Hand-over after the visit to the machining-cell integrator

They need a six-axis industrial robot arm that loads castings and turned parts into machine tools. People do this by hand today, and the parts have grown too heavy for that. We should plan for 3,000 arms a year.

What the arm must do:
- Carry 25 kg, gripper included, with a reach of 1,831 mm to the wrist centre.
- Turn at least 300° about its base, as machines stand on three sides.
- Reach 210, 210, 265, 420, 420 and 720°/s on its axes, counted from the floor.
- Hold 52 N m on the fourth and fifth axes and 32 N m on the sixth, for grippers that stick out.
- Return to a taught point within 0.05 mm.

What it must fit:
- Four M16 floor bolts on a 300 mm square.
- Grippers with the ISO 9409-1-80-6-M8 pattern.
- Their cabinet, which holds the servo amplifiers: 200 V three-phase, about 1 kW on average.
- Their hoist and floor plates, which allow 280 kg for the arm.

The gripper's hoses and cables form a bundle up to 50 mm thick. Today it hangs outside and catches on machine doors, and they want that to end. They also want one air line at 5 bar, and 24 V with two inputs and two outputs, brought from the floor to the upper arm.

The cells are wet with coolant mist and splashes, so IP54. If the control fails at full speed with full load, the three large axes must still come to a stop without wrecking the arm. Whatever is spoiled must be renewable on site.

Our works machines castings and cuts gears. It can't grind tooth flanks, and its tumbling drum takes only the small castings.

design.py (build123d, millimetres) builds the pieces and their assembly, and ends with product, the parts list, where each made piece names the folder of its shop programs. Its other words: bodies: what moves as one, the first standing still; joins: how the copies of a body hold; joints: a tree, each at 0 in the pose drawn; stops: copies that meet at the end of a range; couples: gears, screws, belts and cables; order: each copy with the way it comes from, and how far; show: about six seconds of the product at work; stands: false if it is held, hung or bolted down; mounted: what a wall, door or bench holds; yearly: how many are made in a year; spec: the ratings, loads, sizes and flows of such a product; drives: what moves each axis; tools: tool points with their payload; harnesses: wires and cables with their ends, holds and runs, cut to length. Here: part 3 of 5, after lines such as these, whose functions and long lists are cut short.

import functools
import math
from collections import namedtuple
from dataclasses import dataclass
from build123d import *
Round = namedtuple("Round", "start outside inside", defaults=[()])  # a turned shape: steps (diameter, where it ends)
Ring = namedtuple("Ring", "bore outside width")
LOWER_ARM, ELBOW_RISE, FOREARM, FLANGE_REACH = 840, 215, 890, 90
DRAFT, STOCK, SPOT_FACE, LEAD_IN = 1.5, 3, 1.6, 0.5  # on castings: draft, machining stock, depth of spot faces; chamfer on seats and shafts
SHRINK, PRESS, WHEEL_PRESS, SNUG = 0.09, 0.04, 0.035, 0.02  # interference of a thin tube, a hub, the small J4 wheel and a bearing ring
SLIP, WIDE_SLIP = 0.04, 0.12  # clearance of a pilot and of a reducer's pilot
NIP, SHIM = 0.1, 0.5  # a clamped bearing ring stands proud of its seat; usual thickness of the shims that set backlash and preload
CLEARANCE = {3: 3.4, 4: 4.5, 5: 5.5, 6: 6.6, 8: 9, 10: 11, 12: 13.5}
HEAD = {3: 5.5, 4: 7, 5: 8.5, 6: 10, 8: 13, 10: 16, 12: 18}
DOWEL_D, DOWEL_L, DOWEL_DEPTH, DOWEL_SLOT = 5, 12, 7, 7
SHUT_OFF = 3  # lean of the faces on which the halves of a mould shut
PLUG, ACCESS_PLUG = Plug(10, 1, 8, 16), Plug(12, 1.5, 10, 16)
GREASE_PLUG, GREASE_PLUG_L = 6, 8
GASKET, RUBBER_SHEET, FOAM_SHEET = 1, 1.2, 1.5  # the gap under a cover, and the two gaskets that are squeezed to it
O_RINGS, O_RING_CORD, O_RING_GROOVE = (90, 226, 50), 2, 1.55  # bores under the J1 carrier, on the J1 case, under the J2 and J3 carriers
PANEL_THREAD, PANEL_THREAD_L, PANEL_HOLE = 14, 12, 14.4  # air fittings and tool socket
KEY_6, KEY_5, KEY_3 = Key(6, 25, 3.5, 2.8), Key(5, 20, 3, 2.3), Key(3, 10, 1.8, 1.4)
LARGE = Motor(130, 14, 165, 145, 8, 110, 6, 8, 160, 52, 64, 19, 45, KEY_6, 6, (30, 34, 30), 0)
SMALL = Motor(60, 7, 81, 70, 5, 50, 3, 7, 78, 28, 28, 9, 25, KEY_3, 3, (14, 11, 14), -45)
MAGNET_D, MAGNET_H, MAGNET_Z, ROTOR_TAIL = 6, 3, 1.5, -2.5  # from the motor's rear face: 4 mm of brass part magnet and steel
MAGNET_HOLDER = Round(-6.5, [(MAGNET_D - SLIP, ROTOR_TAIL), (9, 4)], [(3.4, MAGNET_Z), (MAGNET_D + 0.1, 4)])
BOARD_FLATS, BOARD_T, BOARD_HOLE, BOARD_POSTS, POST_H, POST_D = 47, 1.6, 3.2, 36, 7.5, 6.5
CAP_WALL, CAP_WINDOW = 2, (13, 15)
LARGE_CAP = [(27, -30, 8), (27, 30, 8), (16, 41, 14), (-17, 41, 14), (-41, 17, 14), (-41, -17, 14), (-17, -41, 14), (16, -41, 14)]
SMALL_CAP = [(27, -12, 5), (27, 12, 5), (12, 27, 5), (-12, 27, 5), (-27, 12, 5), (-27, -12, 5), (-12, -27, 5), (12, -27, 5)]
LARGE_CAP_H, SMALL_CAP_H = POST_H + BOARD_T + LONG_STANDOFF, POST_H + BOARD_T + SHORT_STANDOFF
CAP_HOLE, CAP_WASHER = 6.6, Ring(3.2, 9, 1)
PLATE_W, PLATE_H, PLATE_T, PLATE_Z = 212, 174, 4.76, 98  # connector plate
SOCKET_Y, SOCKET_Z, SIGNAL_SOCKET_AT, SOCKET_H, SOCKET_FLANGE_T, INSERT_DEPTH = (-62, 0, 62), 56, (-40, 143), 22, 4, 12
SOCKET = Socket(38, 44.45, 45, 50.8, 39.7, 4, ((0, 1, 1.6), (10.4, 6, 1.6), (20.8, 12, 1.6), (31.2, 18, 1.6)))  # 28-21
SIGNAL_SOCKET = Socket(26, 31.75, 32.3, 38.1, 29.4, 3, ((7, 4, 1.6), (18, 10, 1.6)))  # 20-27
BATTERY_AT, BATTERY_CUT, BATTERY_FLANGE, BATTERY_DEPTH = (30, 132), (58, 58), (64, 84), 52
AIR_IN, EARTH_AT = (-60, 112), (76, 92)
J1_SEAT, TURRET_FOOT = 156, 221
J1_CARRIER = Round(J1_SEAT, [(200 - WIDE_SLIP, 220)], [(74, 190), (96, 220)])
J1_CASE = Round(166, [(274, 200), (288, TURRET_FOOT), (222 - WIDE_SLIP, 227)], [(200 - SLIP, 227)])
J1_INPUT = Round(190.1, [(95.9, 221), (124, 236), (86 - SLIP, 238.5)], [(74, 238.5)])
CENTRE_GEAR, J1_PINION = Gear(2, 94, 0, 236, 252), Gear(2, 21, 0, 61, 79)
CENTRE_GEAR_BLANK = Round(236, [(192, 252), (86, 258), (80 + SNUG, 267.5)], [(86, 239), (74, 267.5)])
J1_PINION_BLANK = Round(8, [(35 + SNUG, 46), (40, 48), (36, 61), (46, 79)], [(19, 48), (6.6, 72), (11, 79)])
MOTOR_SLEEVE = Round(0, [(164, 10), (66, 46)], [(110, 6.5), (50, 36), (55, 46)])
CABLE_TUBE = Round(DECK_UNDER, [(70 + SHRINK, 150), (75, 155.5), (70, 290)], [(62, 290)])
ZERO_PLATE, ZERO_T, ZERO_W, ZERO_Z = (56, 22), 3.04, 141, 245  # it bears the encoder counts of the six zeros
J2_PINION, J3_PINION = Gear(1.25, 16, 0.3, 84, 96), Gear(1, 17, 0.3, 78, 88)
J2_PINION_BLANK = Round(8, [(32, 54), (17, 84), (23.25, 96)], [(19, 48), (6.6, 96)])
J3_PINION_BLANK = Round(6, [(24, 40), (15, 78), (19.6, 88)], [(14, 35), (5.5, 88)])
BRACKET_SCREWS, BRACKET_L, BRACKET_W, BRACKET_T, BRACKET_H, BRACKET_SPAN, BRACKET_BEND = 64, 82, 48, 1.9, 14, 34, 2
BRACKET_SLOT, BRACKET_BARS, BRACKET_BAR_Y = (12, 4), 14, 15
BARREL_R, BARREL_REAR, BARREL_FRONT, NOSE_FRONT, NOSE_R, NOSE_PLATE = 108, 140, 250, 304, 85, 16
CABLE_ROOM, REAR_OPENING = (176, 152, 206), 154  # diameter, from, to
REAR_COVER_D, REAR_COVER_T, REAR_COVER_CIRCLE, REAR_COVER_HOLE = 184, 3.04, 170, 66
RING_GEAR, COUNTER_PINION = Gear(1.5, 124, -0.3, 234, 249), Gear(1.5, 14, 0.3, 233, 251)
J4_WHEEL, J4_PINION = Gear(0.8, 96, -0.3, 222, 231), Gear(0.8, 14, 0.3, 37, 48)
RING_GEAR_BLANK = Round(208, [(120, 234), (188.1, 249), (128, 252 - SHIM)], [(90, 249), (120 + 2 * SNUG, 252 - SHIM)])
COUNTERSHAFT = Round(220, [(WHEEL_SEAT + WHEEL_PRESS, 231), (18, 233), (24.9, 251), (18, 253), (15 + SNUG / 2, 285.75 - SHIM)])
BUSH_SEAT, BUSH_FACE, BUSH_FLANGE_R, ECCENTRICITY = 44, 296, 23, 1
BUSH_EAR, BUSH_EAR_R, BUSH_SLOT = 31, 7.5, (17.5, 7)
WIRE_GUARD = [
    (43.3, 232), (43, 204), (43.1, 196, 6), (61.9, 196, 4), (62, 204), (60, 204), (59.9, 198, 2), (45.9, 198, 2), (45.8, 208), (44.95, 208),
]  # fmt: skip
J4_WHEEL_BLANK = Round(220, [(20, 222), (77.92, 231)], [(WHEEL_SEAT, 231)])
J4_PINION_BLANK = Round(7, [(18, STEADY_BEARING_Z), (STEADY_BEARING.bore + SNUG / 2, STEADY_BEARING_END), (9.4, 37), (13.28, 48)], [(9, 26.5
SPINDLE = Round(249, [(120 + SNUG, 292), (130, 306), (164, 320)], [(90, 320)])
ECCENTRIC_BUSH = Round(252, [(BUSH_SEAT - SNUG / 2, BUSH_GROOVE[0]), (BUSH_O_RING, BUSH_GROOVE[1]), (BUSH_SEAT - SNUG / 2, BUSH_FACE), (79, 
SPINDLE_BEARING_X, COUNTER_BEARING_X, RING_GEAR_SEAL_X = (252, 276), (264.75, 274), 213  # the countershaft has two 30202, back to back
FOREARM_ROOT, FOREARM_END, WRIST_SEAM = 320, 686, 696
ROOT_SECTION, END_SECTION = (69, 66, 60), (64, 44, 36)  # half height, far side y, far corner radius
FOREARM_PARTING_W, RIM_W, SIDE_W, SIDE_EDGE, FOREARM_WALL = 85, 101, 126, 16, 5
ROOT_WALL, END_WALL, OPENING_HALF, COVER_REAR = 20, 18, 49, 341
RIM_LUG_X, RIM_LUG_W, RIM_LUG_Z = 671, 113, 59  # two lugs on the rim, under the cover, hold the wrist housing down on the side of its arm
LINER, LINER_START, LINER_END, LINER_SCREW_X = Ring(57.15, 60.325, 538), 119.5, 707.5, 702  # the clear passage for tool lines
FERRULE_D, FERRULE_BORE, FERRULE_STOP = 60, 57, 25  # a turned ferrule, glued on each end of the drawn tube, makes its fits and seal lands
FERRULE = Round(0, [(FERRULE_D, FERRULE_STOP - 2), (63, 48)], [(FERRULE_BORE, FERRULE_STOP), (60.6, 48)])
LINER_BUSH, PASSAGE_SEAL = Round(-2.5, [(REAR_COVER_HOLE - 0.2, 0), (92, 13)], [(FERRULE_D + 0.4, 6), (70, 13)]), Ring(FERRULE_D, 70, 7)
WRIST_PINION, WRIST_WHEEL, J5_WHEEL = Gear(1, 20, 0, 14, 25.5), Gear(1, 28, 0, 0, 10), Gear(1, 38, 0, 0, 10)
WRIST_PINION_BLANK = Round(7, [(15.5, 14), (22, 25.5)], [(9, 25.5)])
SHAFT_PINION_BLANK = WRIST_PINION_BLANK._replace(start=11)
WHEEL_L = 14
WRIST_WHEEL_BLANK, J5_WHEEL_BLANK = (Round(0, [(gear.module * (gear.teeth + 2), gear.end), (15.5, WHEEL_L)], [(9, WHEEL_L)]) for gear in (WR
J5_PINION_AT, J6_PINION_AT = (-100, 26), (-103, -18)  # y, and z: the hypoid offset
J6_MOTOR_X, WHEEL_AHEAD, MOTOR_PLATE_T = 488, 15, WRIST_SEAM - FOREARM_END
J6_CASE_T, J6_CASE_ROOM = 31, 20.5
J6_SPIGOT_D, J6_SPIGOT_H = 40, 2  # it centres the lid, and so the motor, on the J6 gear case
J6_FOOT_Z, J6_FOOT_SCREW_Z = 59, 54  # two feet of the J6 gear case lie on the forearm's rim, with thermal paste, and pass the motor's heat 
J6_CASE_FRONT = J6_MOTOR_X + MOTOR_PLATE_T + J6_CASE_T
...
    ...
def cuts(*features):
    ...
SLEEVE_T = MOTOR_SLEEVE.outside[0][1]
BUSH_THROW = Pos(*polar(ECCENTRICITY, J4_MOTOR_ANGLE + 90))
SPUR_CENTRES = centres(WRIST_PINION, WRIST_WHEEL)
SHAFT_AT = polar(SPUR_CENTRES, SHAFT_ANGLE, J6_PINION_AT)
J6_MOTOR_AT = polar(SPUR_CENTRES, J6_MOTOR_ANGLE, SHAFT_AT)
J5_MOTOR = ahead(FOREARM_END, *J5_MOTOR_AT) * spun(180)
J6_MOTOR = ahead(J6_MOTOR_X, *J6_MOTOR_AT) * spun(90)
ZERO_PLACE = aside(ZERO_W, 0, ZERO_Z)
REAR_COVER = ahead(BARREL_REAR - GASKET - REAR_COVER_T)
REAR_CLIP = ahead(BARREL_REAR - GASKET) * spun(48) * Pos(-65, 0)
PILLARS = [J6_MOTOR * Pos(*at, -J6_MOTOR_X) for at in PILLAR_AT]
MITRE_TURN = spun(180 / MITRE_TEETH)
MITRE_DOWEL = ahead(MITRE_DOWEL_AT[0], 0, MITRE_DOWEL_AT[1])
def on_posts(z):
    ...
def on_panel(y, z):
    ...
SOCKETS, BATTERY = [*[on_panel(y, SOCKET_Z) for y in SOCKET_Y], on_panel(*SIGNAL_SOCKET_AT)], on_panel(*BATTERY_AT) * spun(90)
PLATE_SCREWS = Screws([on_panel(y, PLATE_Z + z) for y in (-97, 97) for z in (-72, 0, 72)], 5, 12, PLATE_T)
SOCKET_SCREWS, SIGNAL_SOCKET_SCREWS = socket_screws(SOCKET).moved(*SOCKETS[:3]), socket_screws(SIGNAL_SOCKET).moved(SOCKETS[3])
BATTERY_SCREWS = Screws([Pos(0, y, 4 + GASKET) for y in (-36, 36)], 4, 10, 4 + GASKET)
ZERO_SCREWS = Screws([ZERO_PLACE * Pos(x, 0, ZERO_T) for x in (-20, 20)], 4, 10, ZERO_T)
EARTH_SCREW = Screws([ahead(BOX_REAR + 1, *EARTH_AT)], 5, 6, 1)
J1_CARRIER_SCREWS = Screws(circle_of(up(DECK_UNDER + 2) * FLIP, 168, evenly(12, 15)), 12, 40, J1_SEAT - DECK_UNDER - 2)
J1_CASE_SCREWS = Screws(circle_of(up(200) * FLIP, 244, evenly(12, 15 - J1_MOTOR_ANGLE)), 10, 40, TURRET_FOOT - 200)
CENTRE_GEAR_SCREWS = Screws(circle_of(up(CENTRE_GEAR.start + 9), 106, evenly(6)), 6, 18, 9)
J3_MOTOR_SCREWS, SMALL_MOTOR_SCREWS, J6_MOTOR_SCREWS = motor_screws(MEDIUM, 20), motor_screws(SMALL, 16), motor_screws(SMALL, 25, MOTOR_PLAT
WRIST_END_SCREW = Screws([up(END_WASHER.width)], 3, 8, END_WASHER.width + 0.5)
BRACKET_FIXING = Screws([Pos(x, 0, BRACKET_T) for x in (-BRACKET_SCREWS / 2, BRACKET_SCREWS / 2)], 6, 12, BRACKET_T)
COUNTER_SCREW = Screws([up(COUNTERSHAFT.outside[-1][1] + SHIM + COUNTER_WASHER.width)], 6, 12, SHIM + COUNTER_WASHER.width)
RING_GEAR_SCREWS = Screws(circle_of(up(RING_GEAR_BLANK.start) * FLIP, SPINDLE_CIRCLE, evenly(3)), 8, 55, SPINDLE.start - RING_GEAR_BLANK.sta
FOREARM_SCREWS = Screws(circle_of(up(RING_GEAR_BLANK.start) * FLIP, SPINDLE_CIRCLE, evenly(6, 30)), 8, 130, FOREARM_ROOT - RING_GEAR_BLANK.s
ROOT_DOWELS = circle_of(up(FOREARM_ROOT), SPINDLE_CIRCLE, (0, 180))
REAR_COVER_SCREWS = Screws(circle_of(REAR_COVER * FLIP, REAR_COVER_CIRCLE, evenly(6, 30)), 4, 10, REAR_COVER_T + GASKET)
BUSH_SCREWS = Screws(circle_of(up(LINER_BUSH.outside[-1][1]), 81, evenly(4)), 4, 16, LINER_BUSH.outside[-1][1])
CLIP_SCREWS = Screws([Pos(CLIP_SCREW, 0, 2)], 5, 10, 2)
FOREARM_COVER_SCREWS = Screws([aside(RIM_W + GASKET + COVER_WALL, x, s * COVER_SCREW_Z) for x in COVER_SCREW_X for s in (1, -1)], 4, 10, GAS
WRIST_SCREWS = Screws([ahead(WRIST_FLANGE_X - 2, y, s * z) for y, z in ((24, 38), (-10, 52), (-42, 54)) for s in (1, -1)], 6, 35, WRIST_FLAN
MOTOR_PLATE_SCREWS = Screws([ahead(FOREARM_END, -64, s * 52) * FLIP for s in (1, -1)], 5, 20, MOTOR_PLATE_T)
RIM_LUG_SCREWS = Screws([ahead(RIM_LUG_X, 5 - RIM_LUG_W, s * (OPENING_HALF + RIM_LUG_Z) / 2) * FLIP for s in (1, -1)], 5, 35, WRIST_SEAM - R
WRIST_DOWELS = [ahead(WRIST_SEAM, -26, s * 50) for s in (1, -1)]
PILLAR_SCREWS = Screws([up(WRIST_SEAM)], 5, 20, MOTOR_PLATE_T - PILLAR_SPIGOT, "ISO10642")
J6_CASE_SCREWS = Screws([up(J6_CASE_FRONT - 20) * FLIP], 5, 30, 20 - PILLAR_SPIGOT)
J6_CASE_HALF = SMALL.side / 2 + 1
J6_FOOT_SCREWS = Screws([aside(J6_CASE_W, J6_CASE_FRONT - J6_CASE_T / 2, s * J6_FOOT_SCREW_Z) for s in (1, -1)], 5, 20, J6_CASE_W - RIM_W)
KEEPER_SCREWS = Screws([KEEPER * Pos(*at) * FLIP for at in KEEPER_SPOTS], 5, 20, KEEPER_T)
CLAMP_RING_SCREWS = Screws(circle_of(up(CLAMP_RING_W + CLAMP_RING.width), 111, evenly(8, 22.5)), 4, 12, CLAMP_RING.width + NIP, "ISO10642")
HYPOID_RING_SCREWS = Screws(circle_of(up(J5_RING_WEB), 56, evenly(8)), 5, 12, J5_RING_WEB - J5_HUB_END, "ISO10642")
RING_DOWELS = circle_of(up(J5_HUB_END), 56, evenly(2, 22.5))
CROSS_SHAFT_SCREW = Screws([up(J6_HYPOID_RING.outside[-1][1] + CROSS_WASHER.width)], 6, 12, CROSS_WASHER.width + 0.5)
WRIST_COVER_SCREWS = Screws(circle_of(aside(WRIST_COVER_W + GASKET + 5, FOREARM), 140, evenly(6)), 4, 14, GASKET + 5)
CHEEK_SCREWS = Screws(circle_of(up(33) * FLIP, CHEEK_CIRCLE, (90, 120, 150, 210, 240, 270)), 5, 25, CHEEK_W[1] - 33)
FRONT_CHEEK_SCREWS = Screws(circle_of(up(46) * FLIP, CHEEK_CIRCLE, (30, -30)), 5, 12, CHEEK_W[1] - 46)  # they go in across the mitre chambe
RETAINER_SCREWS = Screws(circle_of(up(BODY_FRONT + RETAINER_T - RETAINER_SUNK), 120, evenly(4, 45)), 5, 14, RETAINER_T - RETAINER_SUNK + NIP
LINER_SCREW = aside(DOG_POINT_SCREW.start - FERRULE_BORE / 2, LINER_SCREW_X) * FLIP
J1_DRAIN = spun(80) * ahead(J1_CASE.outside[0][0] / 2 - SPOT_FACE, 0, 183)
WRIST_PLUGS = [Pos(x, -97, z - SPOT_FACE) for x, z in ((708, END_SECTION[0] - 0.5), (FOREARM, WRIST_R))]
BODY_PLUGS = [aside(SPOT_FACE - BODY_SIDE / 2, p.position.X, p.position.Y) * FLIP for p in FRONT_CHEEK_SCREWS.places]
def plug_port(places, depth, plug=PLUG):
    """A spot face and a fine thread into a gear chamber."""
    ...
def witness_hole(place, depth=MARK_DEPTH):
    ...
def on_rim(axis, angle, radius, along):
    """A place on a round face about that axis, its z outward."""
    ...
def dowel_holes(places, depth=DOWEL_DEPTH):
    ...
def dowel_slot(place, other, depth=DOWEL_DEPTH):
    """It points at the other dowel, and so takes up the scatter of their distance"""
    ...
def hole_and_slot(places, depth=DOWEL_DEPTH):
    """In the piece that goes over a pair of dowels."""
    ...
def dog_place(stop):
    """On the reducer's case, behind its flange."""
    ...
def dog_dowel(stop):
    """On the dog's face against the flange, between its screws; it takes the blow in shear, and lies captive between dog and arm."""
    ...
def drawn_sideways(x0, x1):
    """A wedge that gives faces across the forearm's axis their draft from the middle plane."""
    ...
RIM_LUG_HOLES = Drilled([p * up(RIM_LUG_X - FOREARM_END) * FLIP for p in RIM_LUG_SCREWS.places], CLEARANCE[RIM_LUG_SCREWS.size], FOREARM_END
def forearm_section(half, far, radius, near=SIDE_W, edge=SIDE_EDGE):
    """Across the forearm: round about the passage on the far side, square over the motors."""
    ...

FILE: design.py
# ================================================================ Wrist

J5_PLACE = aside(0, FOREARM)
WRIST_BACK = Flat(ahead(WRIST_SEAM) * FLIP, box_outline(-SIDE_W - 2, 48, -68, 68))
WRIST_COVER_FLAT = Flat(aside(WRIST_COVER_W), box_outline(WRIST_COVER_X - 1, FOREARM + 100, -100, 100), 12)
WRIST_INNER_FLAT = Flat(J5_PLACE * up(WRIST_INNER_W) * FLIP, centred(150, 150, 75))
HYPOID_BORE = Seat([J5_PLACE * up(WRIST_COVER_W)], [(HYPOID_ROOM, WRIST_COVER_W - CLAMP_RING_W + NIP), (CROSSED_ROLLER.outside, WRIST_COVER_W - J5_BEARING_W), (92, WRIST_COVER_W - J5_BEARING_W + 4)])
J5_SEAL_SEAT = Seat([WRIST_INNER_FLAT.place], [(J5_SEAL.outside, J5_SEAL_W + J5_SEAL.width - WRIST_INNER_W)])
SPUR_POCKET = Flat(ahead(SPUR_FLOOR) * FLIP, [(y, -z, r) for y, z, r in SPUR_ROOM[::-1]], SPUR_FLOOR - WRIST_SEAM)
PINION_PLACES = [ahead(SPUR_FLOOR, *spot) * FLIP for spot in (J5_PINION_AT, J6_PINION_AT)]
PINION_SEATS = Seat(PINION_PLACES, [(PINION_BEARING.outside, PAIR_FRONT + SHIM - SPUR_FLOOR)])
PINION_WAYS = Drilled(PINION_PLACES, 25, NEEDLE_X - 2 - SPUR_FLOOR, blind=True)
NEEDLE_SEATS = Seat([place * up(-PINION_WAYS.depth) for place in PINION_PLACES], [(NEEDLE_SEAT, NEEDLE_BEARING.width + 1.5), (NEEDLE_BEARING.outside - 0.5, NEEDLE_BEARING.width + 2)], 0)
HEAD_WAYS = Drilled(PINION_PLACES, NEEDLE_BEARING.bore + 2, 116)
LINER_SEAT = Seat([WRIST_BACK.place], [(FERRULE_D + 0.1, LINER_END - WRIST_SEAM), (FERRULE_BORE, 22)])
LINER_THREAD = Tapped([LINER_SCREW * up(4)], 5, 15.5, False)
HOUSING_DOWEL_SEATS = hole_and_slot([p * FLIP for p in WRIST_DOWELS], 8)
HOUSING_MARK = witness_hole(WRIST_INNER_FLAT.place * Pos(-CHEEK_R - 5, 0))


def wrist_outline():
    """From the side: the forearm's height at the seam, a neck, and a flare into the round end about J5."""
    corner = WRIST_R * math.tan(math.radians(45 + WRIST_FLARE / 2))
    neck = corner - lean(FOREARM + WRIST_R - WRIST_NECK, WRIST_FLARE)
    top = [(FOREARM + WRIST_R, corner, WRIST_R), (WRIST_NECK, neck, 130), (WRIST_FLANGE_X + 4, END_SECTION[0] - 0.5, 60), (WRIST_SEAM - 50, END_SECTION[0] - 0.5, 20)]
    return top + [(x, -z, r) for x, z, r in top[::-1]]


@functools.cache
def wrist_skin():
    parting, inner = aside(FOREARM_PARTING_W), WRIST_INNER_W - FOREARM_PARTING_W
    middle = Pos(0, -FOREARM_PARTING_W)
    with BuildPart() as skin:
        add([slab(parting, wrist_outline(), SIDE_W - FOREARM_PARTING_W, SIDE_EDGE), slab(parting, wrist_outline(), inner + 1, 5)])
        add(boss(J5_PLACE * up(WRIST_INNER_W + 2), 144, -2 - STOCK))
        flange = prism(ahead(WRIST_SEAM - 8), forearm_section(*END_SECTION, FOREARM_PARTING_W + 4, 2), 40)
        add(flange & middle * drawn_sideways(WRIST_SEAM - 10, WRIST_FLANGE_X + 2))
        add(blend((aside(WRIST_INNER_W + 3), box_outline(WRIST_SEAM, WRIST_NECK - 10, -48, 48, 8)), (aside(WRIST_INNER_W - 9), box_outline(WRIST_SEAM, WRIST_FLANGE_X + 12, -44, 44, 8))))
        fillet(skin.edges(Select.NEW), 4)
        add(middle * drawn_sideways(WRIST_SEAM - 5, FOREARM + 200), mode=Mode.INTERSECT)
        add(slab(aside(SIDE_W + 1), box_outline(WRIST_COVER_X + 1, FOREARM + 110, -110, 110), WRIST_COVER_W + STOCK - SIDE_W - 1, draft=5), mode=Mode.SUBTRACT)
    return skin.part


@functools.cache
def wrist_room():
    floor, r = CLAMP_RING_W + STOCK, HYPOID_ROOM / 2 - STOCK
    return lathed([(0, 50), (43, 50), (43, floor), (r, floor, 3), (r, SIDE_W), (0, SIDE_W)], J5_PLACE)


def make_wrist_housing():
    with BuildPart() as housing:
        add(wrist_skin())
        add(wrist_room(), mode=Mode.SUBTRACT)
        add(cuts(WRIST_BACK, WRIST_COVER_FLAT, WRIST_INNER_FLAT), mode=Mode.SUBTRACT)
        add(cuts(HYPOID_BORE, J5_SEAL_SEAT, SPUR_POCKET, LINER_SEAT), mode=Mode.SUBTRACT)
        add(cuts(PINION_SEATS, PINION_WAYS, NEEDLE_SEATS, HEAD_WAYS, KEEPER_SCREWS.threads(), LINER_THREAD), mode=Mode.SUBTRACT)
        add(cuts(*plug_port(WRIST_PLUGS, 17), HOUSING_MARK), mode=Mode.SUBTRACT)
        add(cuts(WRIST_SCREWS.holes(6), MOTOR_PLATE_SCREWS.threads(), RIM_LUG_SCREWS.threads(), *HOUSING_DOWEL_SEATS), mode=Mode.SUBTRACT)
        add(cuts(CLAMP_RING_SCREWS.moved(J5_PLACE).threads(), WRIST_COVER_SCREWS.threads()), mode=Mode.SUBTRACT)
    return housing.part


WRIST_COVER = belt((FOREARM, 0, WRIST_COVER_R), (WRIST_COVER_X + 46, 0, 46))
WRIST_COVER_SOLE = Flat(J5_PLACE * up(WRIST_COVER_W + GASKET) * FLIP, centred(190, 170))


def wrist_cover_room():
    return boss(WRIST_COVER_SOLE.place * up(STOCK + 1), 112, 4 - WRIST_COVER_T - STOCK, 3, 10)


@functools.cache
def wrist_cover_skin():
    sole = WRIST_COVER_W + GASKET - STOCK
    with BuildPart() as skin:
        add(slab(aside(sole), WRIST_COVER, WRIST_COVER_T + STOCK, 6, 3))
        add(wrist_cover_room(), mode=Mode.SUBTRACT)
    return skin.part


def make_wrist_cover():
    with BuildPart() as cover:
        add(wrist_cover_skin())
        add(cuts(WRIST_COVER_SOLE), mode=Mode.SUBTRACT)
        add(cuts(WRIST_COVER_SCREWS.holes(5)), mode=Mode.SUBTRACT)
    return cover.part


BODY_OUTLINE = centred(BODY_SIDE, BODY_SIDE, BODY_CORNER)
BODY_FACE = Flat(ahead(BODY_FRONT - NIP), centred(BODY_SIDE + 2, BODY_SIDE + 2))
CHEEK_FACE = Flat(aside(CHEEK_W[1]), box_outline(-70, 55.5, -70, 70))
J6_BORE = Seat([BODY_FACE.place], [(d, BODY_FRONT - NIP - x) for d, x in ((CROSSED_ROLLER.outside, J6_BEARING_X), (MITRE_ROOM + 1, MITRE_ROOM_X), (PASSAGE_SEAL.outside, NECK_SEAL_X), (62, BODY_REAR - 1))])
CHEEK_BORE = Seat([CHEEK_FACE.place], [(MITRE_ROOM, 14.5)])
TOOTH_ROOM = Ring(66, MITRE_ROOM, 3.5)  # a groove in its floor for the mitre pinion's teeth
TOOTH_ROOM_FLOOR = CHEEK_FACE.place * up(-CHEEK_BORE.steps[0][1] - TOOTH_ROOM.width)
BODY_MARK = witness_hole(on_rim(aside(0), 180, CHEEK_R, CHEEK_W[1] - 4))

FRONT_CHEEK_HOLES, BODY_PORT_DEPTH = FRONT_CHEEK_SCREWS.moved(aside(0)).holes(14), 24


@functools.cache
def wrist_body_skin():
    inner, outer = CHEEK_W[0], CHEEK_W[1] + STOCK + 1
    cheek = [(BODY_PARTING, -CHEEK_R - 0.6, 0), (BODY_PARTING, CHEEK_R + 0.6, 0), (-CHEEK_R, CHEEK_R - 1.1, CHEEK_R - 0.1), (-CHEEK_R, 1.1 - CHEEK_R, CHEEK_R - 0.1)]
    with BuildPart() as skin:
        add([slab(ahead(BODY_PARTING), BODY_OUTLINE, BODY_FRONT + STOCK - BODY_PARTING, draft=1.1), slab(ahead(BODY_PARTING), BODY_OUTLINE, BODY_REAR - BODY_PARTING, 6)])
        add(prism(aside(0), cheek, 70) & slab(ahead(BODY_PARTING), box_outline(-outer, -inner, -70, 70), -90, draft=1.1))
        add(slab(ahead(BODY_PARTING), box_outline(-outer, -inner, -CHEEK_R - 0.6, CHEEK_R + 0.6), 18, draft=25))
    return skin.part


@functools.cache
def wrist_body_room():
    return lathed([(0, BODY_REAR - 1), (28, BODY_REAR - 1), (28, 35), (42, 35, 3), (42, BODY_FRONT + STOCK + 1), (0, BODY_FRONT + STOCK + 1)], ahead(0))


def make_wrist_body():
    with BuildPart() as body:
        add(wrist_body_skin())
        add(wrist_body_room(), mode=Mode.SUBTRACT)
        add(cuts(BODY_FACE, CHEEK_FACE), mode=Mode.SUBTRACT)
        add([*cuts(J6_BORE, CHEEK_BORE), TOOTH_ROOM_FLOOR * plain_ring(TOOTH_ROOM)], mode=Mode.SUBTRACT)
        add(cuts(*plug_port(BODY_PLUGS, BODY_PORT_DEPTH, ACCESS_PLUG), FRONT_CHEEK_HOLES, BODY_MARK), mode=Mode.SUBTRACT)
        add(cuts(CHEEK_SCREWS.moved(aside(0)).holes(5), RETAINER_SCREWS.moved(ahead(0)).threads()), mode=Mode.SUBTRACT)
    return body.part


RETAINER_BORE = Seat([up(BODY_FRONT + RETAINER_T)], [(J6_SEAL.outside, J6_SEAL.width), (97, J6_SEAL.width + 1.2), (92, RETAINER_T + 0.5)])
RETAINER_MARK = witness_hole(Pos(*polar(58, J6_MARK_ANGLE), BODY_FRONT + RETAINER_T))


def make_j6_retainer():
    with BuildPart() as retainer:
        extrude(up(BODY_FRONT) * outline(BODY_OUTLINE, 0.5), RETAINER_T)
        add(cuts(RETAINER_BORE, RETAINER_SCREWS.holes(RETAINER_SUNK), RETAINER_MARK), mode=Mode.SUBTRACT)
    return retainer.part




def keyway(shaft, key, start, end):
    """The keyway of a hub, on +x."""
    return prism(up(start), box_outline(0, shaft / 2 + key.hub_depth, -key.width / 2, key.width / 2), end - start)


def keyway_end(blank, key):
    """A plain bore is broached through; in a blind one the keyway ends behind the key."""
    return blank.start + key.length + 3 if blank.inside[1:] else blank.inside[0][1]


def key_slot(shaft, key, middle):
    """The key's round-ended seat in a shaft, on +x."""
    return prism(ahead(shaft / 2 - key.shaft_depth, 0, middle), centred(key.width, key.length, key.width / 2), key.width)


def spur_gear(blank, gear, key=None, features=()):
    with BuildPart() as wheel:
        add(turned(blank))
        if key:
            add(keyway(blank.inside[0][0], key, blank.start, keyway_end(blank, key)), mode=Mode.SUBTRACT)
        if features:
            add(cuts(*features), mode=Mode.SUBTRACT)
        add(tooth_gaps(gear), mode=Mode.SUBTRACT)
    return wheel.part


def turned_piece(shape, *features):
    with BuildPart() as piece:
        add(turned(shape))
        if features:
            add(cuts(*features), mode=Mode.SUBTRACT)
    return piece.part


CLAMP_RING_HOLES = CLAMP_RING_SCREWS.moved(up(-CLAMP_RING_W)).holes()
SLEEVE_HOLES = Drilled(circle_of(FLIP, LARGE.circle, evenly(4, 45)), CLEARANCE[LARGE.screw], SLEEVE_T)
CENTRE_GEAR_HOLES = CENTRE_GEAR_SCREWS.holes(CENTRE_GEAR.end - CENTRE_GEAR.start - CENTRE_GEAR_SCREWS.grip)
RING_GEAR_HOLES = Drilled(RING_GEAR_SCREWS.places + FOREARM_SCREWS.places, CLEARANCE[8], RING_GEAR_SCREWS.grip)
SPINDLE_HOLES = Drilled([p * up(-RING_GEAR_SCREWS.grip) for p in FOREARM_SCREWS.places], CLEARANCE[8], FOREARM_ROOT - SPINDLE.start)
TOOL_THREADS = Tapped(circle_of(up(FLANGE_REACH), TOOL_CIRCLE, evenly(6)), TOOL_THREAD, 12)
TOOL_DOWEL_HOLE = Drilled(circle_of(up(FLANGE_REACH), TOOL_CIRCLE, [90]), TOOL_DOWEL, 9, blind=True, reamed=True)
DRIVE_SHAFT_ENDS = up(DRIVE_SHAFT.start - 0.5) * FLIP, up(DRIVE_SHAFT.outside[-1][1] + 0.5)
DRIVE_SHAFT_KEYS = DRIVE_SHAFT.start + WHEEL_L / 2, DRIVE_SHAFT.outside[-1][1] - WHEEL_L / 2
SHAFT_SQUARE, (SQUARE_FROM, SQUARE_TO) = centred(SQUARE + PRESS, SQUARE + PRESS, SQUARE_CORNER), [end for _, end in CROSS_SHAFT.outside[-2:]]
PINION_KEY_X = FOREARM_END + WHEEL_AHEAD + WHEEL_L / 2
MITRE_SEAT = centred(MITRE_SQUARE + PRESS, MITRE_SQUARE + PRESS, SQUARE_CORNER)
MITRE_DOWEL_HOLE = Drilled([MITRE_TURN * MITRE_DOWEL * up(-7)], DOWEL_D, 5, reamed=True)
SPINDLE_MARK = witness_hole(on_rim(Location(), 90, SPINDLE.outside[-1][0] / 2, NOSE_FRONT + 6))
FLANGE_MARK = witness_hole(on_rim(Location(), J6_MARK_ANGLE, FLANGE.outside[-1][0] / 2, FLANGE_REACH - 6))
BUSH_BORES = [
    Seat([BUSH_THROW * up(NOSE_FRONT)], [(PINION_BEARING.outside, NOSE_FRONT - COUNTER_BEARING_X[1]), (30, NOSE_FRONT - COUNTER_BEARING_X[0] + 0.5)]),
    Seat([BUSH_THROW * up(ECCENTRIC_BUSH.start) * FLIP], [(PINION_BEARING.outside, COUNTER_BEARING_X[0] - ECCENTRIC_BUSH.start)]),
]
BUSH_SLOTS = [Flat(Pos(side * BUSH_EAR, 0, BUSH_FACE - 0.5) * spun(90), centred(*BUSH_SLOT, BUSH_SLOT[1] / 2), NOSE_FRONT - BUSH_FACE + 0.5) for side in (1, -1)]
SLOT_END = (BUSH_SLOT[0] - BUSH_SLOT[1]) / 2
BUSH_FLANGE = belt(*[circle for s in (1, -1) for circle in ((s * BUSH_EAR, -s * SLOT_END, BUSH_EAR_R), (s * BUSH_EAR, s * SLOT_END, BUSH_EAR_R), (0, 0, BUSH_FLANGE_R))])
FERRULE_HOLE = Drilled([ahead(FERRULE_D / 2, 0, LINER_END - LINER_SCREW_X)], 3.6, 3)


def make_centre_gear():
    return spur_gear(CENTRE_GEAR_BLANK, CENTRE_GEAR, features=[CENTRE_GEAR_HOLES])


def make_j1_pinion():
    return spur_gear(J1_PINION_BLANK, J1_PINION, KEY_6)


def make_j2_pinion():
    return spur_gear(J2_PINION_BLANK, J2_PINION, KEY_6)


def make_j3_pinion():
    return spur_gear(J3_PINION_BLANK, J3_PINION, KEY_5)


def make_j4_pinion():
    return spur_gear(J4_PINION_BLANK, J4_PINION, KEY_3)


def make_j4_wheel():
    return spur_gear(J4_WHEEL_BLANK, J4_WHEEL)


def make_countershaft():
    return spur_gear(COUNTERSHAFT, COUNTER_PINION, features=[COUNTER_SCREW.threads()])


def make_eccentric_bush():
    with BuildPart() as bush:
        add(turned(ECCENTRIC_BUSH))
        extrude(outline(BUSH_FLANGE), NOSE_FRONT, mode=Mode.INTERSECT)
        add(cuts(*BUSH_BORES, *BUSH_SLOTS), mode=Mode.SUBTRACT)
    return bush.part


def make_wire_guard():
    """A bell mouth that turns with the ring gear, and keeps the wrist's wires off its edge and its screw heads."""
    return lathed(WIRE_GUARD)


def make_ring_gear():
    return spur_gear(RING_GEAR_BLANK, RING_GEAR, features=[RING_GEAR_HOLES])


@functools.cache
def make_wrist_pinion():
    return spur_gear(WRIST_PINION_BLANK, WRIST_PINION, KEY_3)


@functools.cache
def make_wrist_wheel():
    return spur_gear(WRIST_WHEEL_BLANK, WRIST_WHEEL, KEY_3)


def make_shaft_pinion():
    return spur_gear(SHAFT_PINION_BLANK, WRIST_PINION, KEY_3)


def make_j5_wheel():
    return spur_gear(J5_WHEEL_BLANK, J5_WHEEL, KEY_3)


def make_motor_sleeve():
    return turned_piece(MOTOR_SLEEVE, SLEEVE_HOLES)


def make_cable_tube():
    return turned_piece(CABLE_TUBE)


def make_spindle():
    return turned_piece(SPINDLE, SPINDLE_HOLES, RING_GEAR_SCREWS.threads(), dowel_holes(ROOT_DOWELS), SPINDLE_MARK)


def make_j5_hub():
    return turned_piece(J5_HUB, CHEEK_SCREWS.threads(6), FRONT_CHEEK_SCREWS.threads(6), HYPOID_RING_SCREWS.threads(), dowel_holes(RING_DOWELS, 8.5))


def make_clamp_ring():
    with BuildPart() as ring:
        add(plain_ring(CLAMP_RING))
        add(cuts(CLAMP_RING_HOLES), mode=Mode.SUBTRACT)
    return ring.part


def make_flange():
    return turned_piece(FLANGE, TOOL_THREADS, TOOL_DOWEL_HOLE, MITRE_DOWEL_HOLE, FLANGE_MARK)


@functools.cache
def make_inner_spacer():
    return turned_piece(INNER_SPACER)


@functools.cache
def make_pillar():
    return turned_piece(PILLAR, PILLAR_SCREWS.threads(), J6_CASE_SCREWS.threads())


@functools.cache
def make_magnet_holder():
    return turned_piece(MAGNET_HOLDER)


def make_cross_shaft():
    with BuildPart() as shaft:
        add(turned_piece(CROSS_SHAFT, CROSS_SHAFT_SCREW.threads()))
        for square, start, end in ((SHAFT_SQUARE, SQUARE_FROM, SQUARE_TO), (MITRE_SEAT, CROSS_SHAFT.start, MITRE_PINION[1])):
            with BuildSketch(Plane.XY.offset(start)):
                Circle(CROSS_BEARING.bore)
                add(outline(square), mode=Mode.SUBTRACT)
            extrude(amount=end - start, mode=Mode.SUBTRACT)
    return shaft.part


def make_drive_shaft():
    with BuildPart() as shaft:
        add(turned_piece(DRIVE_SHAFT, WRIST_END_SCREW.moved(*DRIVE_SHAFT_ENDS).threads()))
        add([key_slot(SMALL.shaft, KEY_3, middle) for middle in DRIVE_SHAFT_KEYS], mode=Mode.SUBTRACT)
    return shaft.part


@functools.cache
def plain_ring(size):
    with BuildPart() as ring:
        with BuildSketch():
            Circle(size.outside / 2)
            Circle(size.bore / 2, mode=Mode.SUBTRACT)
        extrude(amount=size.width)
    return ring.part


def make_liner():
    return plain_ring(LINER)


def make_rear_ferrule():
    return turned_piece(FERRULE)


def make_front_ferrule():
    return turned_piece(FERRULE, FERRULE_HOLE)


def make_liner_bush():
    return turned_piece(LINER_BUSH, BUSH_SCREWS.holes())


# ================================================================ Plates, cases, brackets, gaskets and caps

MOTOR_PLATE = forearm_section(*END_SECTION)
MOTOR_PLATE_SEATS = [
    Seat([ahead(FOREARM_END) * FLIP], [(FERRULE_D + 0.4, MOTOR_PLATE_T + 0.5)]),
    Seat([J5_MOTOR * FLIP], [(SMALL.pilot, SMALL.pilot_h + 0.5), (25, MOTOR_PLATE_T + 0.5)]),
    Seat([ahead(FOREARM_END, *SHAFT_AT) * FLIP], [(SHAFT_BEARING.outside, SHAFT_BEARING_X[1] + SHAFT_BEARING.width - FOREARM_END), (SHAFT_SEAL.outside, MOTOR_PLATE_T + 0.5)]),
    Seat([p * up(FOREARM_END) * FLIP for p in PILLARS], [(PILLAR_SEAT, PILLAR_SPIGOT + 0.5)]),
]
MOTOR_PLATE_HOLES = [
    Drilled([p * up(-WRIST_SCREWS.grip) * FLIP for p in WRIST_SCREWS.places], CLEARANCE[WRIST_SCREWS.size], MOTOR_PLATE_T),
    Drilled([p * FLIP for p in RIM_LUG_HOLES.places] + MOTOR_PLATE_SCREWS.places, CLEARANCE[MOTOR_PLATE_SCREWS.size], MOTOR_PLATE_T),
    Drilled([p * up(-MOTOR_PLATE_T) * FLIP for p in WRIST_DOWELS], DOWEL_D, MOTOR_PLATE_T, reamed=True),
    SMALL_MOTOR_SCREWS.moved(J5_MOTOR).threads(MOTOR_PLATE_T),
]
PILLAR_HOLES = PILLAR_SCREWS.moved(*PILLARS).holes()
LINER_GLAND = Seat([ahead(WRIST_SEAM)], [(FERRULE_D + 2 * O_RING_GROOVE, 2.7)], 0)
PLATE_SEAL_SEAT = Seat([ahead(WRIST_SEAM, *SHAFT_AT)], [(SHAFT_SEAL.outside, SHAFT_SEAL.width)])


def make_motor_plate():
    with BuildPart() as plate:
        extrude(ahead(FOREARM_END) * outline(MOTOR_PLATE), MOTOR_PLATE_T)
        add(cuts(*MOTOR_PLATE_SEATS, *MOTOR_PLATE_HOLES, PILLAR_HOLES), mode=Mode.SUBTRACT)
        add(cuts(LINER_GLAND, PLATE_SEAL_SEAT), mode=Mode.SUBTRACT)
    return plate.part


# The J6 gear case and its lid are drawn about their motor; the drive shaft lies on -x. Two pillars tie them to the motor plate, two feet to the forearm
J6_SHAFT = Pos(-SPUR_CENTRES, 0)
J6_LID = box_outline(-43.5, J6_CASE_HALF, -J6_CASE_HALF, J6_CASE_HALF, 6)
J6_SOLE, J6_TOES = RIM_W + J6_MOTOR_AT[0], [side * J6_FOOT_Z - J6_MOTOR_AT[1] for side in (1, -1)]
J6_CASE = [
    *J6_LID[:2], (J6_CASE_HALF, J6_SOLE, 6), (J6_TOES[0], J6_SOLE, 0.5), (J6_TOES[0], J6_CASE_HALF, 0.5),
    (J6_TOES[1], J6_CASE_HALF, 0.5), (J6_TOES[1], J6_SOLE, 0.5), (-38, J6_SOLE, 5), (-43.5, 6, 20),
]  # fmt: skip
J6_POCKET = Flat(up(MOTOR_PLATE_T + J6_CASE_ROOM) * FLIP, box_outline(-SPUR_CENTRES - 16.5, 14, -16.5, 16.5, 13), J6_CASE_ROOM)
J6_BEARING_SEAT = Seat([J6_SHAFT * up(MOTOR_PLATE_T + J6_CASE_T)], [(SHAFT_BEARING.outside, SHAFT_BEARING.width + NIP)])  # this ring floats
J6_SEAL_SEAT = Seat([J6_SHAFT * J6_POCKET.place], [(SHAFT_SEAL.outside, SHAFT_SEAL.width + 1)])
J6_LID_SEAT = Seat([FLIP], [(SMALL.pilot, SMALL.pilot_h + 0.5), (25, MOTOR_PLATE_T + J6_SPIGOT_H + 0.5)])
J6_SPIGOT_SEAT = Seat([up(MOTOR_PLATE_T) * FLIP], [(J6_SPIGOT_D, J6_SPIGOT_H + 0.5)])
J6_LID_HOLES = Drilled(circle_of(FLIP, SMALL.circle, evenly(4, 45)), CLEARANCE[SMALL.screw], MOTOR_PLATE_T)
J6_PILLAR_SEATS = Seat([Pos(*at, MOTOR_PLATE_T + J6_CASE_T) for at in PILLAR_AT], [(PILLAR_SEAT, PILLAR_SPIGOT + 0.5)])
J6_CASE_HOLES = J6_CASE_SCREWS.moved(*PILLARS).moved(J6_MOTOR.inverse()).holes(J6_CASE_T - J6_CASE_SCREWS.grip - PILLAR_SPIGOT)
J6_FOOT_HOLES = J6_FOOT_SCREWS.moved(J6_MOTOR.inverse()).holes()
J6_CASE_PORTS = Tapped([aside(-J6_CASE_HALF, x, MOTOR_PLATE_T + J6_CASE_ROOM / 2) * FLIP for x in (-16, 2)], GREASE_PLUG, 16, False)


def make_j6_gear_case():
    with BuildPart() as case:
        extrude(up(MOTOR_PLATE_T) * outline(J6_CASE), J6_CASE_T)
        add(cuts(J6_POCKET, J6_BEARING_SEAT, J6_MOTOR_SCREWS.threads(), J6_PILLAR_SEATS, J6_CASE_HOLES, J6_CASE_PORTS), mode=Mode.SUBTRACT)
        add(cuts(J6_SEAL_SEAT, J6_SPIGOT_SEAT, J6_FOOT_HOLES), mode=Mode.SUBTRACT)
    return case.part


def make_j6_case_lid():
    with BuildPart() as lid:
        extrude(outline(J6_LID), MOTOR_PLATE_T)
        add(rod(up(MOTOR_PLATE_T), J6_SPIGOT_D - SLIP, J6_SPIGOT_H))
        add(cuts(J6_LID_SEAT, J6_LID_HOLES), mode=Mode.SUBTRACT)
    return lid.part


def spots_on(place, screws):
    """Where screws pass a sheet, in the sheet's own plane."""
    return [tuple((place.inverse() * p).position)[:2] for p in screws.places]


PLATE = on_panel(0, PLATE_Z) * up(-PLATE_T)
PLATE_THREADS = [
    SOCKET_SCREWS.moved(PLATE.inverse()).threads(PLATE_T),
    SIGNAL_SOCKET_SCREWS.moved(PLATE.inverse()).threads(PLATE_T),
    BATTERY_SCREWS.moved(PLATE.inverse() * BATTERY).threads(PLATE_T),
    EARTH_SCREW.moved(PLATE.inverse()).threads(PLATE_T),
]


def make_connector_plate():
    with BuildPart() as plate:
        with BuildSketch():
            RectangleRounded(PLATE_W, PLATE_H, 8)
            with Locations([(-y, SOCKET_Z - PLATE_Z) for y in SOCKET_Y]):
                Circle(SOCKET.cut / 2, mode=Mode.SUBTRACT)
            with Locations((-SIGNAL_SOCKET_AT[0], SIGNAL_SOCKET_AT[1] - PLATE_Z)):
                Circle(SIGNAL_SOCKET.cut / 2, mode=Mode.SUBTRACT)
            with Locations((-BATTERY_AT[0], BATTERY_AT[1] - PLATE_Z)):
                RectangleRounded(*BATTERY_CUT, 6, mode=Mode.SUBTRACT)
            with Locations((-AIR_IN[0], AIR_IN[1] - PLATE_Z)):
                Circle(PANEL_HOLE / 2, mode=Mode.SUBTRACT)
            with Locations(spots_on(PLATE, PLATE_SCREWS)):
                Circle(CLEARANCE[PLATE_SCREWS.size] / 2, mode=Mode.SUBTRACT)
        extrude(amount=PLATE_T)
        add(cuts(*PLATE_THREADS), mode=Mode.SUBTRACT)
    return plate.part


BUSH_THREADS = BUSH_SCREWS.moved(FLIP).threads(REAR_COVER_T)


def make_rear_cover():
    with BuildPart() as cover:
        with BuildSketch():
            Circle(REAR_COVER_D / 2)
            Circle(REAR_COVER_HOLE / 2, mode=Mode.SUBTRACT)
            for screws in (REAR_COVER_SCREWS, CLIP_SCREWS.moved(REAR_CLIP)):
                with Locations(spots_on(REAR_COVER, screws)):
                    Circle(CLEARANCE[screws.size] / 2, mode=Mode.SUBTRACT)
        extrude(amount=REAR_COVER_T)
        add(cuts(BUSH_THREADS), mode=Mode.SUBTRACT)
    return cover.part


def make_rear_gasket():
    with BuildPart() as gasket:
        with BuildSketch():
            Circle(REAR_COVER_D / 2)
            Circle(REAR_OPENING / 2, mode=Mode.SUBTRACT)
            with Locations(spots_on(REAR_COVER, REAR_COVER_SCREWS)):
                Circle(CLEARANCE[REAR_COVER_SCREWS.size] / 2, mode=Mode.SUBTRACT)
        extrude(amount=FOAM_SHEET)
    return gasket.part


def make_keeper_plate():
    """It backs the bearings of both hypoid pinions, and takes their thrust: 5.3 kN from J5 at peak torque."""
    low, high = KEEPER_SPOTS[:2]
    with BuildPart() as plate:
        with BuildSketch():
            add(outline(belt((*low, KEEPER_EAR_R), (*high, KEEPER_EAR_R), (*J5_PINION_AT, KEEPER_R), (*KEEPER_SPOTS[2], KEEPER_EAR_R), (*J6_PINION_AT, KEEPER_R))))
            with Locations(J5_PINION_AT, J6_PINION_AT):
                Circle(KEEPER_BORE / 2, mode=Mode.SUBTRACT)
            with Locations(KEEPER_SPOTS):
                Circle(CLEARANCE[KEEPER_SCREWS.size] / 2, mode=Mode.SUBTRACT)
        extrude(amount=KEEPER_T)
    return plate.part


def make_zero_plate():
    with BuildPart() as plate:
        with BuildSketch():
            RectangleRounded(*ZERO_PLATE, 3)
            with Locations(spots_on(ZERO_PLACE, ZERO_SCREWS)):
                Circle(CLEARANCE[ZERO_SCREWS.size] / 2, mode=Mode.SUBTRACT)
        extrude(amount=ZERO_T)
    return plate.part


@functools.cache
def make_cable_bracket():
    """A hat of sheet steel; the slots part its bridge into three bars for cable ties."""
    t, r, end, wall = BRACKET_T, BRACKET_BEND, BRACKET_L / 2, BRACKET_SPAN / 2
    half = [(wall - t, BRACKET_H - t, r), (wall - t, 0, r + t), (end, 0, 0), (end, t, 0), (wall, t, r), (wall, BRACKET_H, r + t)]
    with BuildPart() as bracket:
        extrude(Plane.XZ * outline(half + [(-x, z, r) for x, z, r in half[::-1]]), BRACKET_W / 2, both=True)
        with BuildSketch():
            with GridLocations(0, BRACKET_BARS, 1, 2):
                SlotOverall(*BRACKET_SLOT)
            with GridLocations(BRACKET_SCREWS, 0, 2, 1):
                Circle(CLEARANCE[BRACKET_FIXING.size] / 2)
        extrude(amount=BRACKET_H, mode=Mode.SUBTRACT)
    return bracket.part


FOOT_FROM, FOOT_TO = J6_CASE_FRONT - J6_CASE_T - 1, J6_CASE_FRONT + 1
GASKET_NOTCH = [(FOOT_TO, -OPENING_HALF, 0), (FOOT_TO, -J6_FOOT_Z - 0.5, 1), (FOOT_FROM, -J6_FOOT_Z - 0.5, 1), (FOOT_FROM, -OPENING_HALF, 0)]  # round a foot of the J6 gear case
GASKET_TIP = [(FOREARM_END, -63.5, 0), (FOREARM_END, -RIM_LUG_Z - 0.5, 0), (RIM_LUG_X - 1, -RIM_LUG_Z - 0.5, 1), (RIM_LUG_X - 1, -OPENING_HALF, 0)]  # round a lug of the rim
GASKET_LEG = [(COVER_REAR, -68, 22), *GASKET_TIP, *GASKET_NOTCH, (COVER_REAR + 14, -OPENING_HALF, 8)]
FOREARM_GASKET = GASKET_LEG + [(x, -z, r) for x, z, r in GASKET_LEG[::-1]]

def make_forearm_gasket():
    with BuildPart() as gasket:
        with BuildSketch():
            add(outline(FOREARM_GASKET))
            with Locations(spots_on(aside(0), FOREARM_COVER_SCREWS)):
                Circle(CLEARANCE[FOREARM_COVER_SCREWS.size] / 2, mode=Mode.SUBTRACT)
        extrude(amount=FOAM_SHEET)
    return gasket.part


def make_wrist_gasket():
    with BuildPart() as gasket:
        with BuildSketch():
            add(outline(WRIST_COVER))
            with Locations((FOREARM, 0)):
                Circle(HYPOID_ROOM / 2, mode=Mode.SUBTRACT)
            with Locations(spots_on(aside(0), WRIST_COVER_SCREWS)):
                Circle(CLEARANCE[WRIST_COVER_SCREWS.size] / 2, mode=Mode.SUBTRACT)
        extrude(amount=RUBBER_SHEET)
    return gasket.part


def cap_outside(corners, height):
    return slab(Location(), corners, height, 3, 1)


def cap_window(corners):
    return slab(Pos(corners[0][0] - CAP_WALL / 2, 0), centred(4 * CAP_WALL, CAP_WINDOW[0]), CAP_WINDOW[1], draft=SHUT_OFF)


def cap_room(corners, height):
    """The room in an encoder cap, with the window for the plug; the two standoffs pass its roof, and end flush with it."""
    with BuildPart() as room:
        add(slab(Location(), corners, height - CAP_WALL, 1, 1, CAP_WALL))
        add(cap_window(corners))
        for place in on_posts(height):
            add(boss(place, CAP_HOLE, -2 * CAP_WALL, draft=-1))
    return room.part


def encoder_cap(corners, height):
    with BuildPart() as cap:
        add(cap_outside(corners, height))
        add(cap_room(corners, height), mode=Mode.SUBTRACT)
    return cap.part


@functools.cache
def make_large_encoder_cap():
    return encoder_cap(LARGE_CAP, LARGE_CAP_H)


@functools.cache
def make_small_encoder_cap():
    return encoder_cap(SMALL_CAP, SMALL_CAP_H)


BOARD = octagon(BOARD_FLATS / 2, 10)


@functools.cache
def make_encoder_board():
    with BuildPart() as board:
        with BuildSketch():
            add(outline(BOARD))
            with GridLocations(0, BOARD_POSTS, 1, 2):
                Circle(BOARD_HOLE / 2, mode=Mode.SUBTRACT)
        extrude(amount=BOARD_T)
    return board.part


# ================================================================ Bought units


def motor_length(motor):
    return motor.stator + motor.brake


def encoder_place(motor):
    """The motor's rear face, z outward; the plug's window is on its x."""
    return up(-motor_length(motor)) * FLIP * spun(motor.window)


def socket_mouth(motor):
    _, height, length = motor.socket
    return Pos(motor.side / 2 + height / 2, 0, -motor.stator / 2 - length) * FLIP


def key_middle(motor):
    return motor.shoulder + 2 + motor.key.length / 2


def motor_section(motor):
    diagonal = motor.circle / 2 - HEAD[motor.screw] / 2 - 1
    return octagon(motor.side / 2, diagonal * math.sqrt(2) - motor.side / 2, 3)


@functools.cache
def make_motor_stator(motor):
    width, height, length = motor.socket
    with BuildPart() as stator:
        with BuildSketch():
            Rectangle(motor.side, motor.side)
            Circle(motor.corner / 2, mode=Mode.INTERSECT)
            with PolarLocations(motor.circle / 2, 4, 45):
                Circle(CLEARANCE[motor.screw] / 2, mode=Mode.SUBTRACT)
        extrude(amount=-motor.flange)
        extrude(outline(motor_section(motor)), -motor.stator)
        add(rod(Location(), motor.pilot - SLIP, motor.pilot_h))
        chamfer(stator.edges().sort_by(Axis.Z)[-1], LEAD_IN)
        add(prism(socket_mouth(motor), centred(height, width), -length))
        add([rod(up(-motor.flange), motor.rotor + 1, motor.flange + 6 - motor.stator), rod(up(motor.pilot_h), motor.shaft + 4.06, -motor_length(motor))], mode=Mode.SUBTRACT)
        add(prism(socket_mouth(motor), centred(7.4, 10.4), -7) if motor.socket == SMALL.socket else socket_mouth(motor) * up(-13) * plain_ring(Ring(width - 12, width - 5, 13)), mode=Mode.SUBTRACT)
    return stator.part


def shaft_thread(motor):
    return Tapped([up(motor.shaft_l)], motor.end_screw, 2.7 * motor.end_screw)


@functools.cache
def make_motor_rotor(motor):
    tail, journal = -motor_length(motor) - ROTOR_TAIL, motor.shaft + 4
    steps = [(journal, 10 - motor.stator), (motor.rotor, -motor.flange - 4), (journal, motor.shoulder), (motor.shaft, motor.shaft_l)]
    with BuildPart() as rotor:
        add(turned_piece(Round(tail, steps), shaft_thread(motor)))
        add([key_slot(motor.shaft, motor.key, key_middle(motor)), rod(up(tail), MAGNET_D, ROTOR_TAIL - MAGNET_HOLDER.start + 0.5)], mode=Mode.SUBTRACT)
    return rotor.part


def post_threads(motor):
    return Tapped([encoder_place(motor) * place for place in on_posts(POST_H)], 3, 8)


@functools.cache
def make_motor_brake(motor):
    rear = encoder_place(motor)
    with BuildPart() as brake:
        extrude(up(-motor.stator) * outline(motor_section(motor)), -motor.brake)
        add([rod(place, POST_D, POST_H) for place in circle_of(rear, BOARD_POSTS, (90, 270))])
        add([rod(rear, motor.shaft + 4.06, -motor.brake), *cuts(post_threads(motor))], mode=Mode.SUBTRACT)
    return brake.part


def o_ring_groove(place, bore):
    middle = (bore + O_RING_CORD) / 2
    return lathed([(middle - 1.35, 0), (middle + 1.35, 0), (middle + 1.35, -O_RING_GROOVE), (middle - 1.35, -O_RING_GROOVE)], place)


def o_ring_in(place):
    return place * up(O_RING_CORD / 2 - O_RING_GROOVE)


@functools.cache
def make_o_ring(bore):
    with BuildPart() as ring:
        Torus((bore + O_RING_CORD) / 2, O_RING_CORD / 2)
    return ring.part


def make_j1_carrier():
    return turned_piece(J1_CARRIER, J1_CARRIER_SCREWS.threads()) - o_ring_groove(up(J1_SEAT) * FLIP, O_RINGS[0])


def make_j1_case():
    return turned_piece(J1_CASE, J1_CASE_SCREWS.holes(34), *plug_port([J1_DRAIN], 37)) - o_ring_groove(up(TURRET_FOOT), O_RINGS[1])


def make_j1_input():
    return turned_piece(J1_INPUT, CENTRE_GEAR_SCREWS.threads())


def crank_places(reducer, pinion, turn=0):
    """The crankshafts in the carrier, each with its gear in mesh with the motor's pinion."""
    gear = reducer.crank_gear
    return [Pos(*polar(centres(pinion, gear), a)) * spun(meshed(pinion, turn, gear, a)) for a in evenly(reducer.cranks, 45)]


def make_reducer_carrier(reducer, pinion, screws):
    with BuildPart() as carrier:
        add(turned_piece(Round(0, [(reducer.carrier - SLIP, reducer.length)], [(reducer.bore, reducer.length)]), screws.threads()))
        add([rod(place * up(22), reducer.crank + 0.06, reducer.length) for place in crank_places(reducer, pinion)], mode=Mode.SUBTRACT)
        add(o_ring_groove(FLIP, O_RINGS[2]), mode=Mode.SUBTRACT)
    return carrier.part


def grease_ports(reducer):
    """Inlet and outlet, opposite each other in the rim of the flange."""
    places = [spun(angle) * ahead(reducer.flange / 2, 0, reducer.flange_to - 5) for angle in evenly(2, 101.25)]
    return Tapped(places, GREASE_PLUG, (reducer.flange - reducer.carrier) / 2 + 1, False)


def make_reducer_case(stop, screws, dog_screws):
    reducer = stop.reducer
    steps = [(reducer.case, reducer.flange_from), (reducer.flange, reducer.flange_to), (reducer.case - WIDE_SLIP, reducer.end)]
    dowel = Drilled([dog_place(stop) * dog_dowel(stop) * FLIP], stop.dowel[0], reducer.flange_to - reducer.flange_from, reamed=True)
    return turned_piece(Round(10, steps), Seat([up(10) * FLIP], [(reducer.carrier + 0.02, reducer.end - 12)]), screws.holes(screws.size), dog_screws.holes(), dowel, grease_ports(reducer))


@functools.cache
def make_reducer_crank(reducer):
    gear = reducer.crank_gear
    return spur_gear(Round(22.05, [(reducer.crank, gear.start), (gear.module * (gear.teeth + 2 + 2 * gear.shift), gear.end)]), gear)


def make_hypoid_pinion(shape):
    return turned_piece(shape) - key_slot(SMALL.shaft, KEY_3, PINION_KEY_X)


def make_j5_hypoid_ring():
    """Its pilot centres it, so both dowels lie in radial slots and carry only torque."""
    first, second = (p * FLIP for p in RING_DOWELS)
    return turned_piece(J5_HYPOID_RING, HYPOID_RING_SCREWS.holes(), dowel_slot(first, second), dowel_slot(second, first))


def make_j6_hypoid_ring():
    return turned_piece(J6_HYPOID_RING) - prism(up(SQUARE_FROM), centred(SQUARE, SQUARE, SQUARE_CORNER), SQUARE_TO - SQUARE_FROM + 1)


def make_mitre_gear(bore, back):
    """A straight mitre gear; its cone's apex is the origin, and a tooth points along x."""
    m, cone = MITRE_MODULE, MITRE_MODULE * MITRE_TEETH / math.sqrt(2)

    def on_cone(distance, height):
        """(r, z) at that distance from the apex, so many modules above the pitch cone."""
        rise = height * m * distance / cone
        return (distance + rise) / math.sqrt(2), (distance - rise) / math.sqrt(2)

    def gap_section(distance):
        flank = [(-1.25, 0.41), (0, (math.pi + MITRE_BACKLASH / m) / 4), (1.1, 1.29)]  # height and half the gap, in modules
        corners = [(h, -w) for h, w in flank] + flank[::-1]
        return Rot(0, 45, 0) * up(distance), [(h * m * distance / cone, w * m * distance / cone, 0) for h, w in corners]

    toe, heel = on_cone(cone - MITRE_FACE, -1.8), on_cone(cone, -1.8)
    gap = blend(gap_section(cone - MITRE_FACE - 1), gap_section(cone + 1))
    with BuildPart() as gear:
        add(lathed([(bore / 2, toe[1]), toe, on_cone(cone - MITRE_FACE, 1), on_cone(cone, 1), heel, (heel[0], back), (bore / 2 + LEAD_IN, back), (bore / 2, back - LEAD_IN)]))
        add([spun(angle) * gap for angle in evenly(MITRE_TEETH, 180 / MITRE_TEETH)], mode=Mode.SUBTRACT)
    return gear.part


def make_mitre_pinion():
    return make_mitre_gear(*MITRE_PINION) - prism(Location(), centred(MITRE_SQUARE, MITRE_SQUARE, SQUARE_CORNER), MITRE_PINION[1])


def make_mitre_wheel():
    return make_mitre_gear(*MITRE_WHEEL) - rod(MITRE_DOWEL * up(1), DOWEL_D, -MITRE_DOWEL_L)


@functools.cache
def make_taper_cup():
    r = PINION_BEARING.outside / 2
    return lathed([(13.6, 0), (r, 0, 0.6), (r, CUP_WIDTH), (15.9, CUP_WIDTH)])


@functools.cache
def make_taper_cone():
    """Its rollers are drawn as one band."""
    r, back = PINION_BEARING.bore / 2, PINION_BEARING.width
    return lathed([(r, CONE_SETBACK), (10.1, CONE_SETBACK), (10.1, 2), (14.04, 2), (15.88, CUP_WIDTH), (12.4, CUP_WIDTH), (12.4, back), (r, back, 0.6)])


@functools.cache
def make_needle_bearing():
    """A drawn cup; its needles are drawn as one band."""
    inner, outer, width = NEEDLE_BEARING.bore / 2, NEEDLE_BEARING.outside / 2, NEEDLE_BEARING.width
    return lathed([(inner + 0.4, 0), (outer, 0, 1.3), (outer, width, 1.3), (inner + 0.4, width), (inner + 0.4, width - 1.7), (inner, width - 1.7), (inner, 1.7), (inner + 0.4, 1.7)])


def ball_row(size, play=0):
    """The line (r, z) between a bearing's rings; in all but the smallest, the balls are drawn as one ridge on the inner ring."""
    section, middle = (size.outside - size.bore) / 2, size.width / 2
    land, ball = size.bore / 2 + 0.32 * section + play, 0.25 * section
    return [(land, middle - ball), (land + 1.4 * ball, middle, ball / 2), (land, middle + ball)] if size.bore > SHAFT_BEARING.bore else [(land, middle)]


@functools.cache
def make_inner_ring(size):
    row = ball_row(size)
    return lathed([(size.bore / 2, 0), (row[0][0], 0), *row, (row[0][0], size.width), (size.bore / 2, size.width)])


@functools.cache
def make_outer_ring(size):
    row, outside = ball_row(size, 0.02), size.outside / 2
    shield, race = row[0][0], outside - 0.13 * (size.outside - size.bore)
    return lathed([(shield, 0.3), (race, 0.3), (race, 0), (outside, 0), (outside, size.width), (race, size.width), (race, size.width - 0.3), (shield, size.width - 0.3), *row[::-1]])
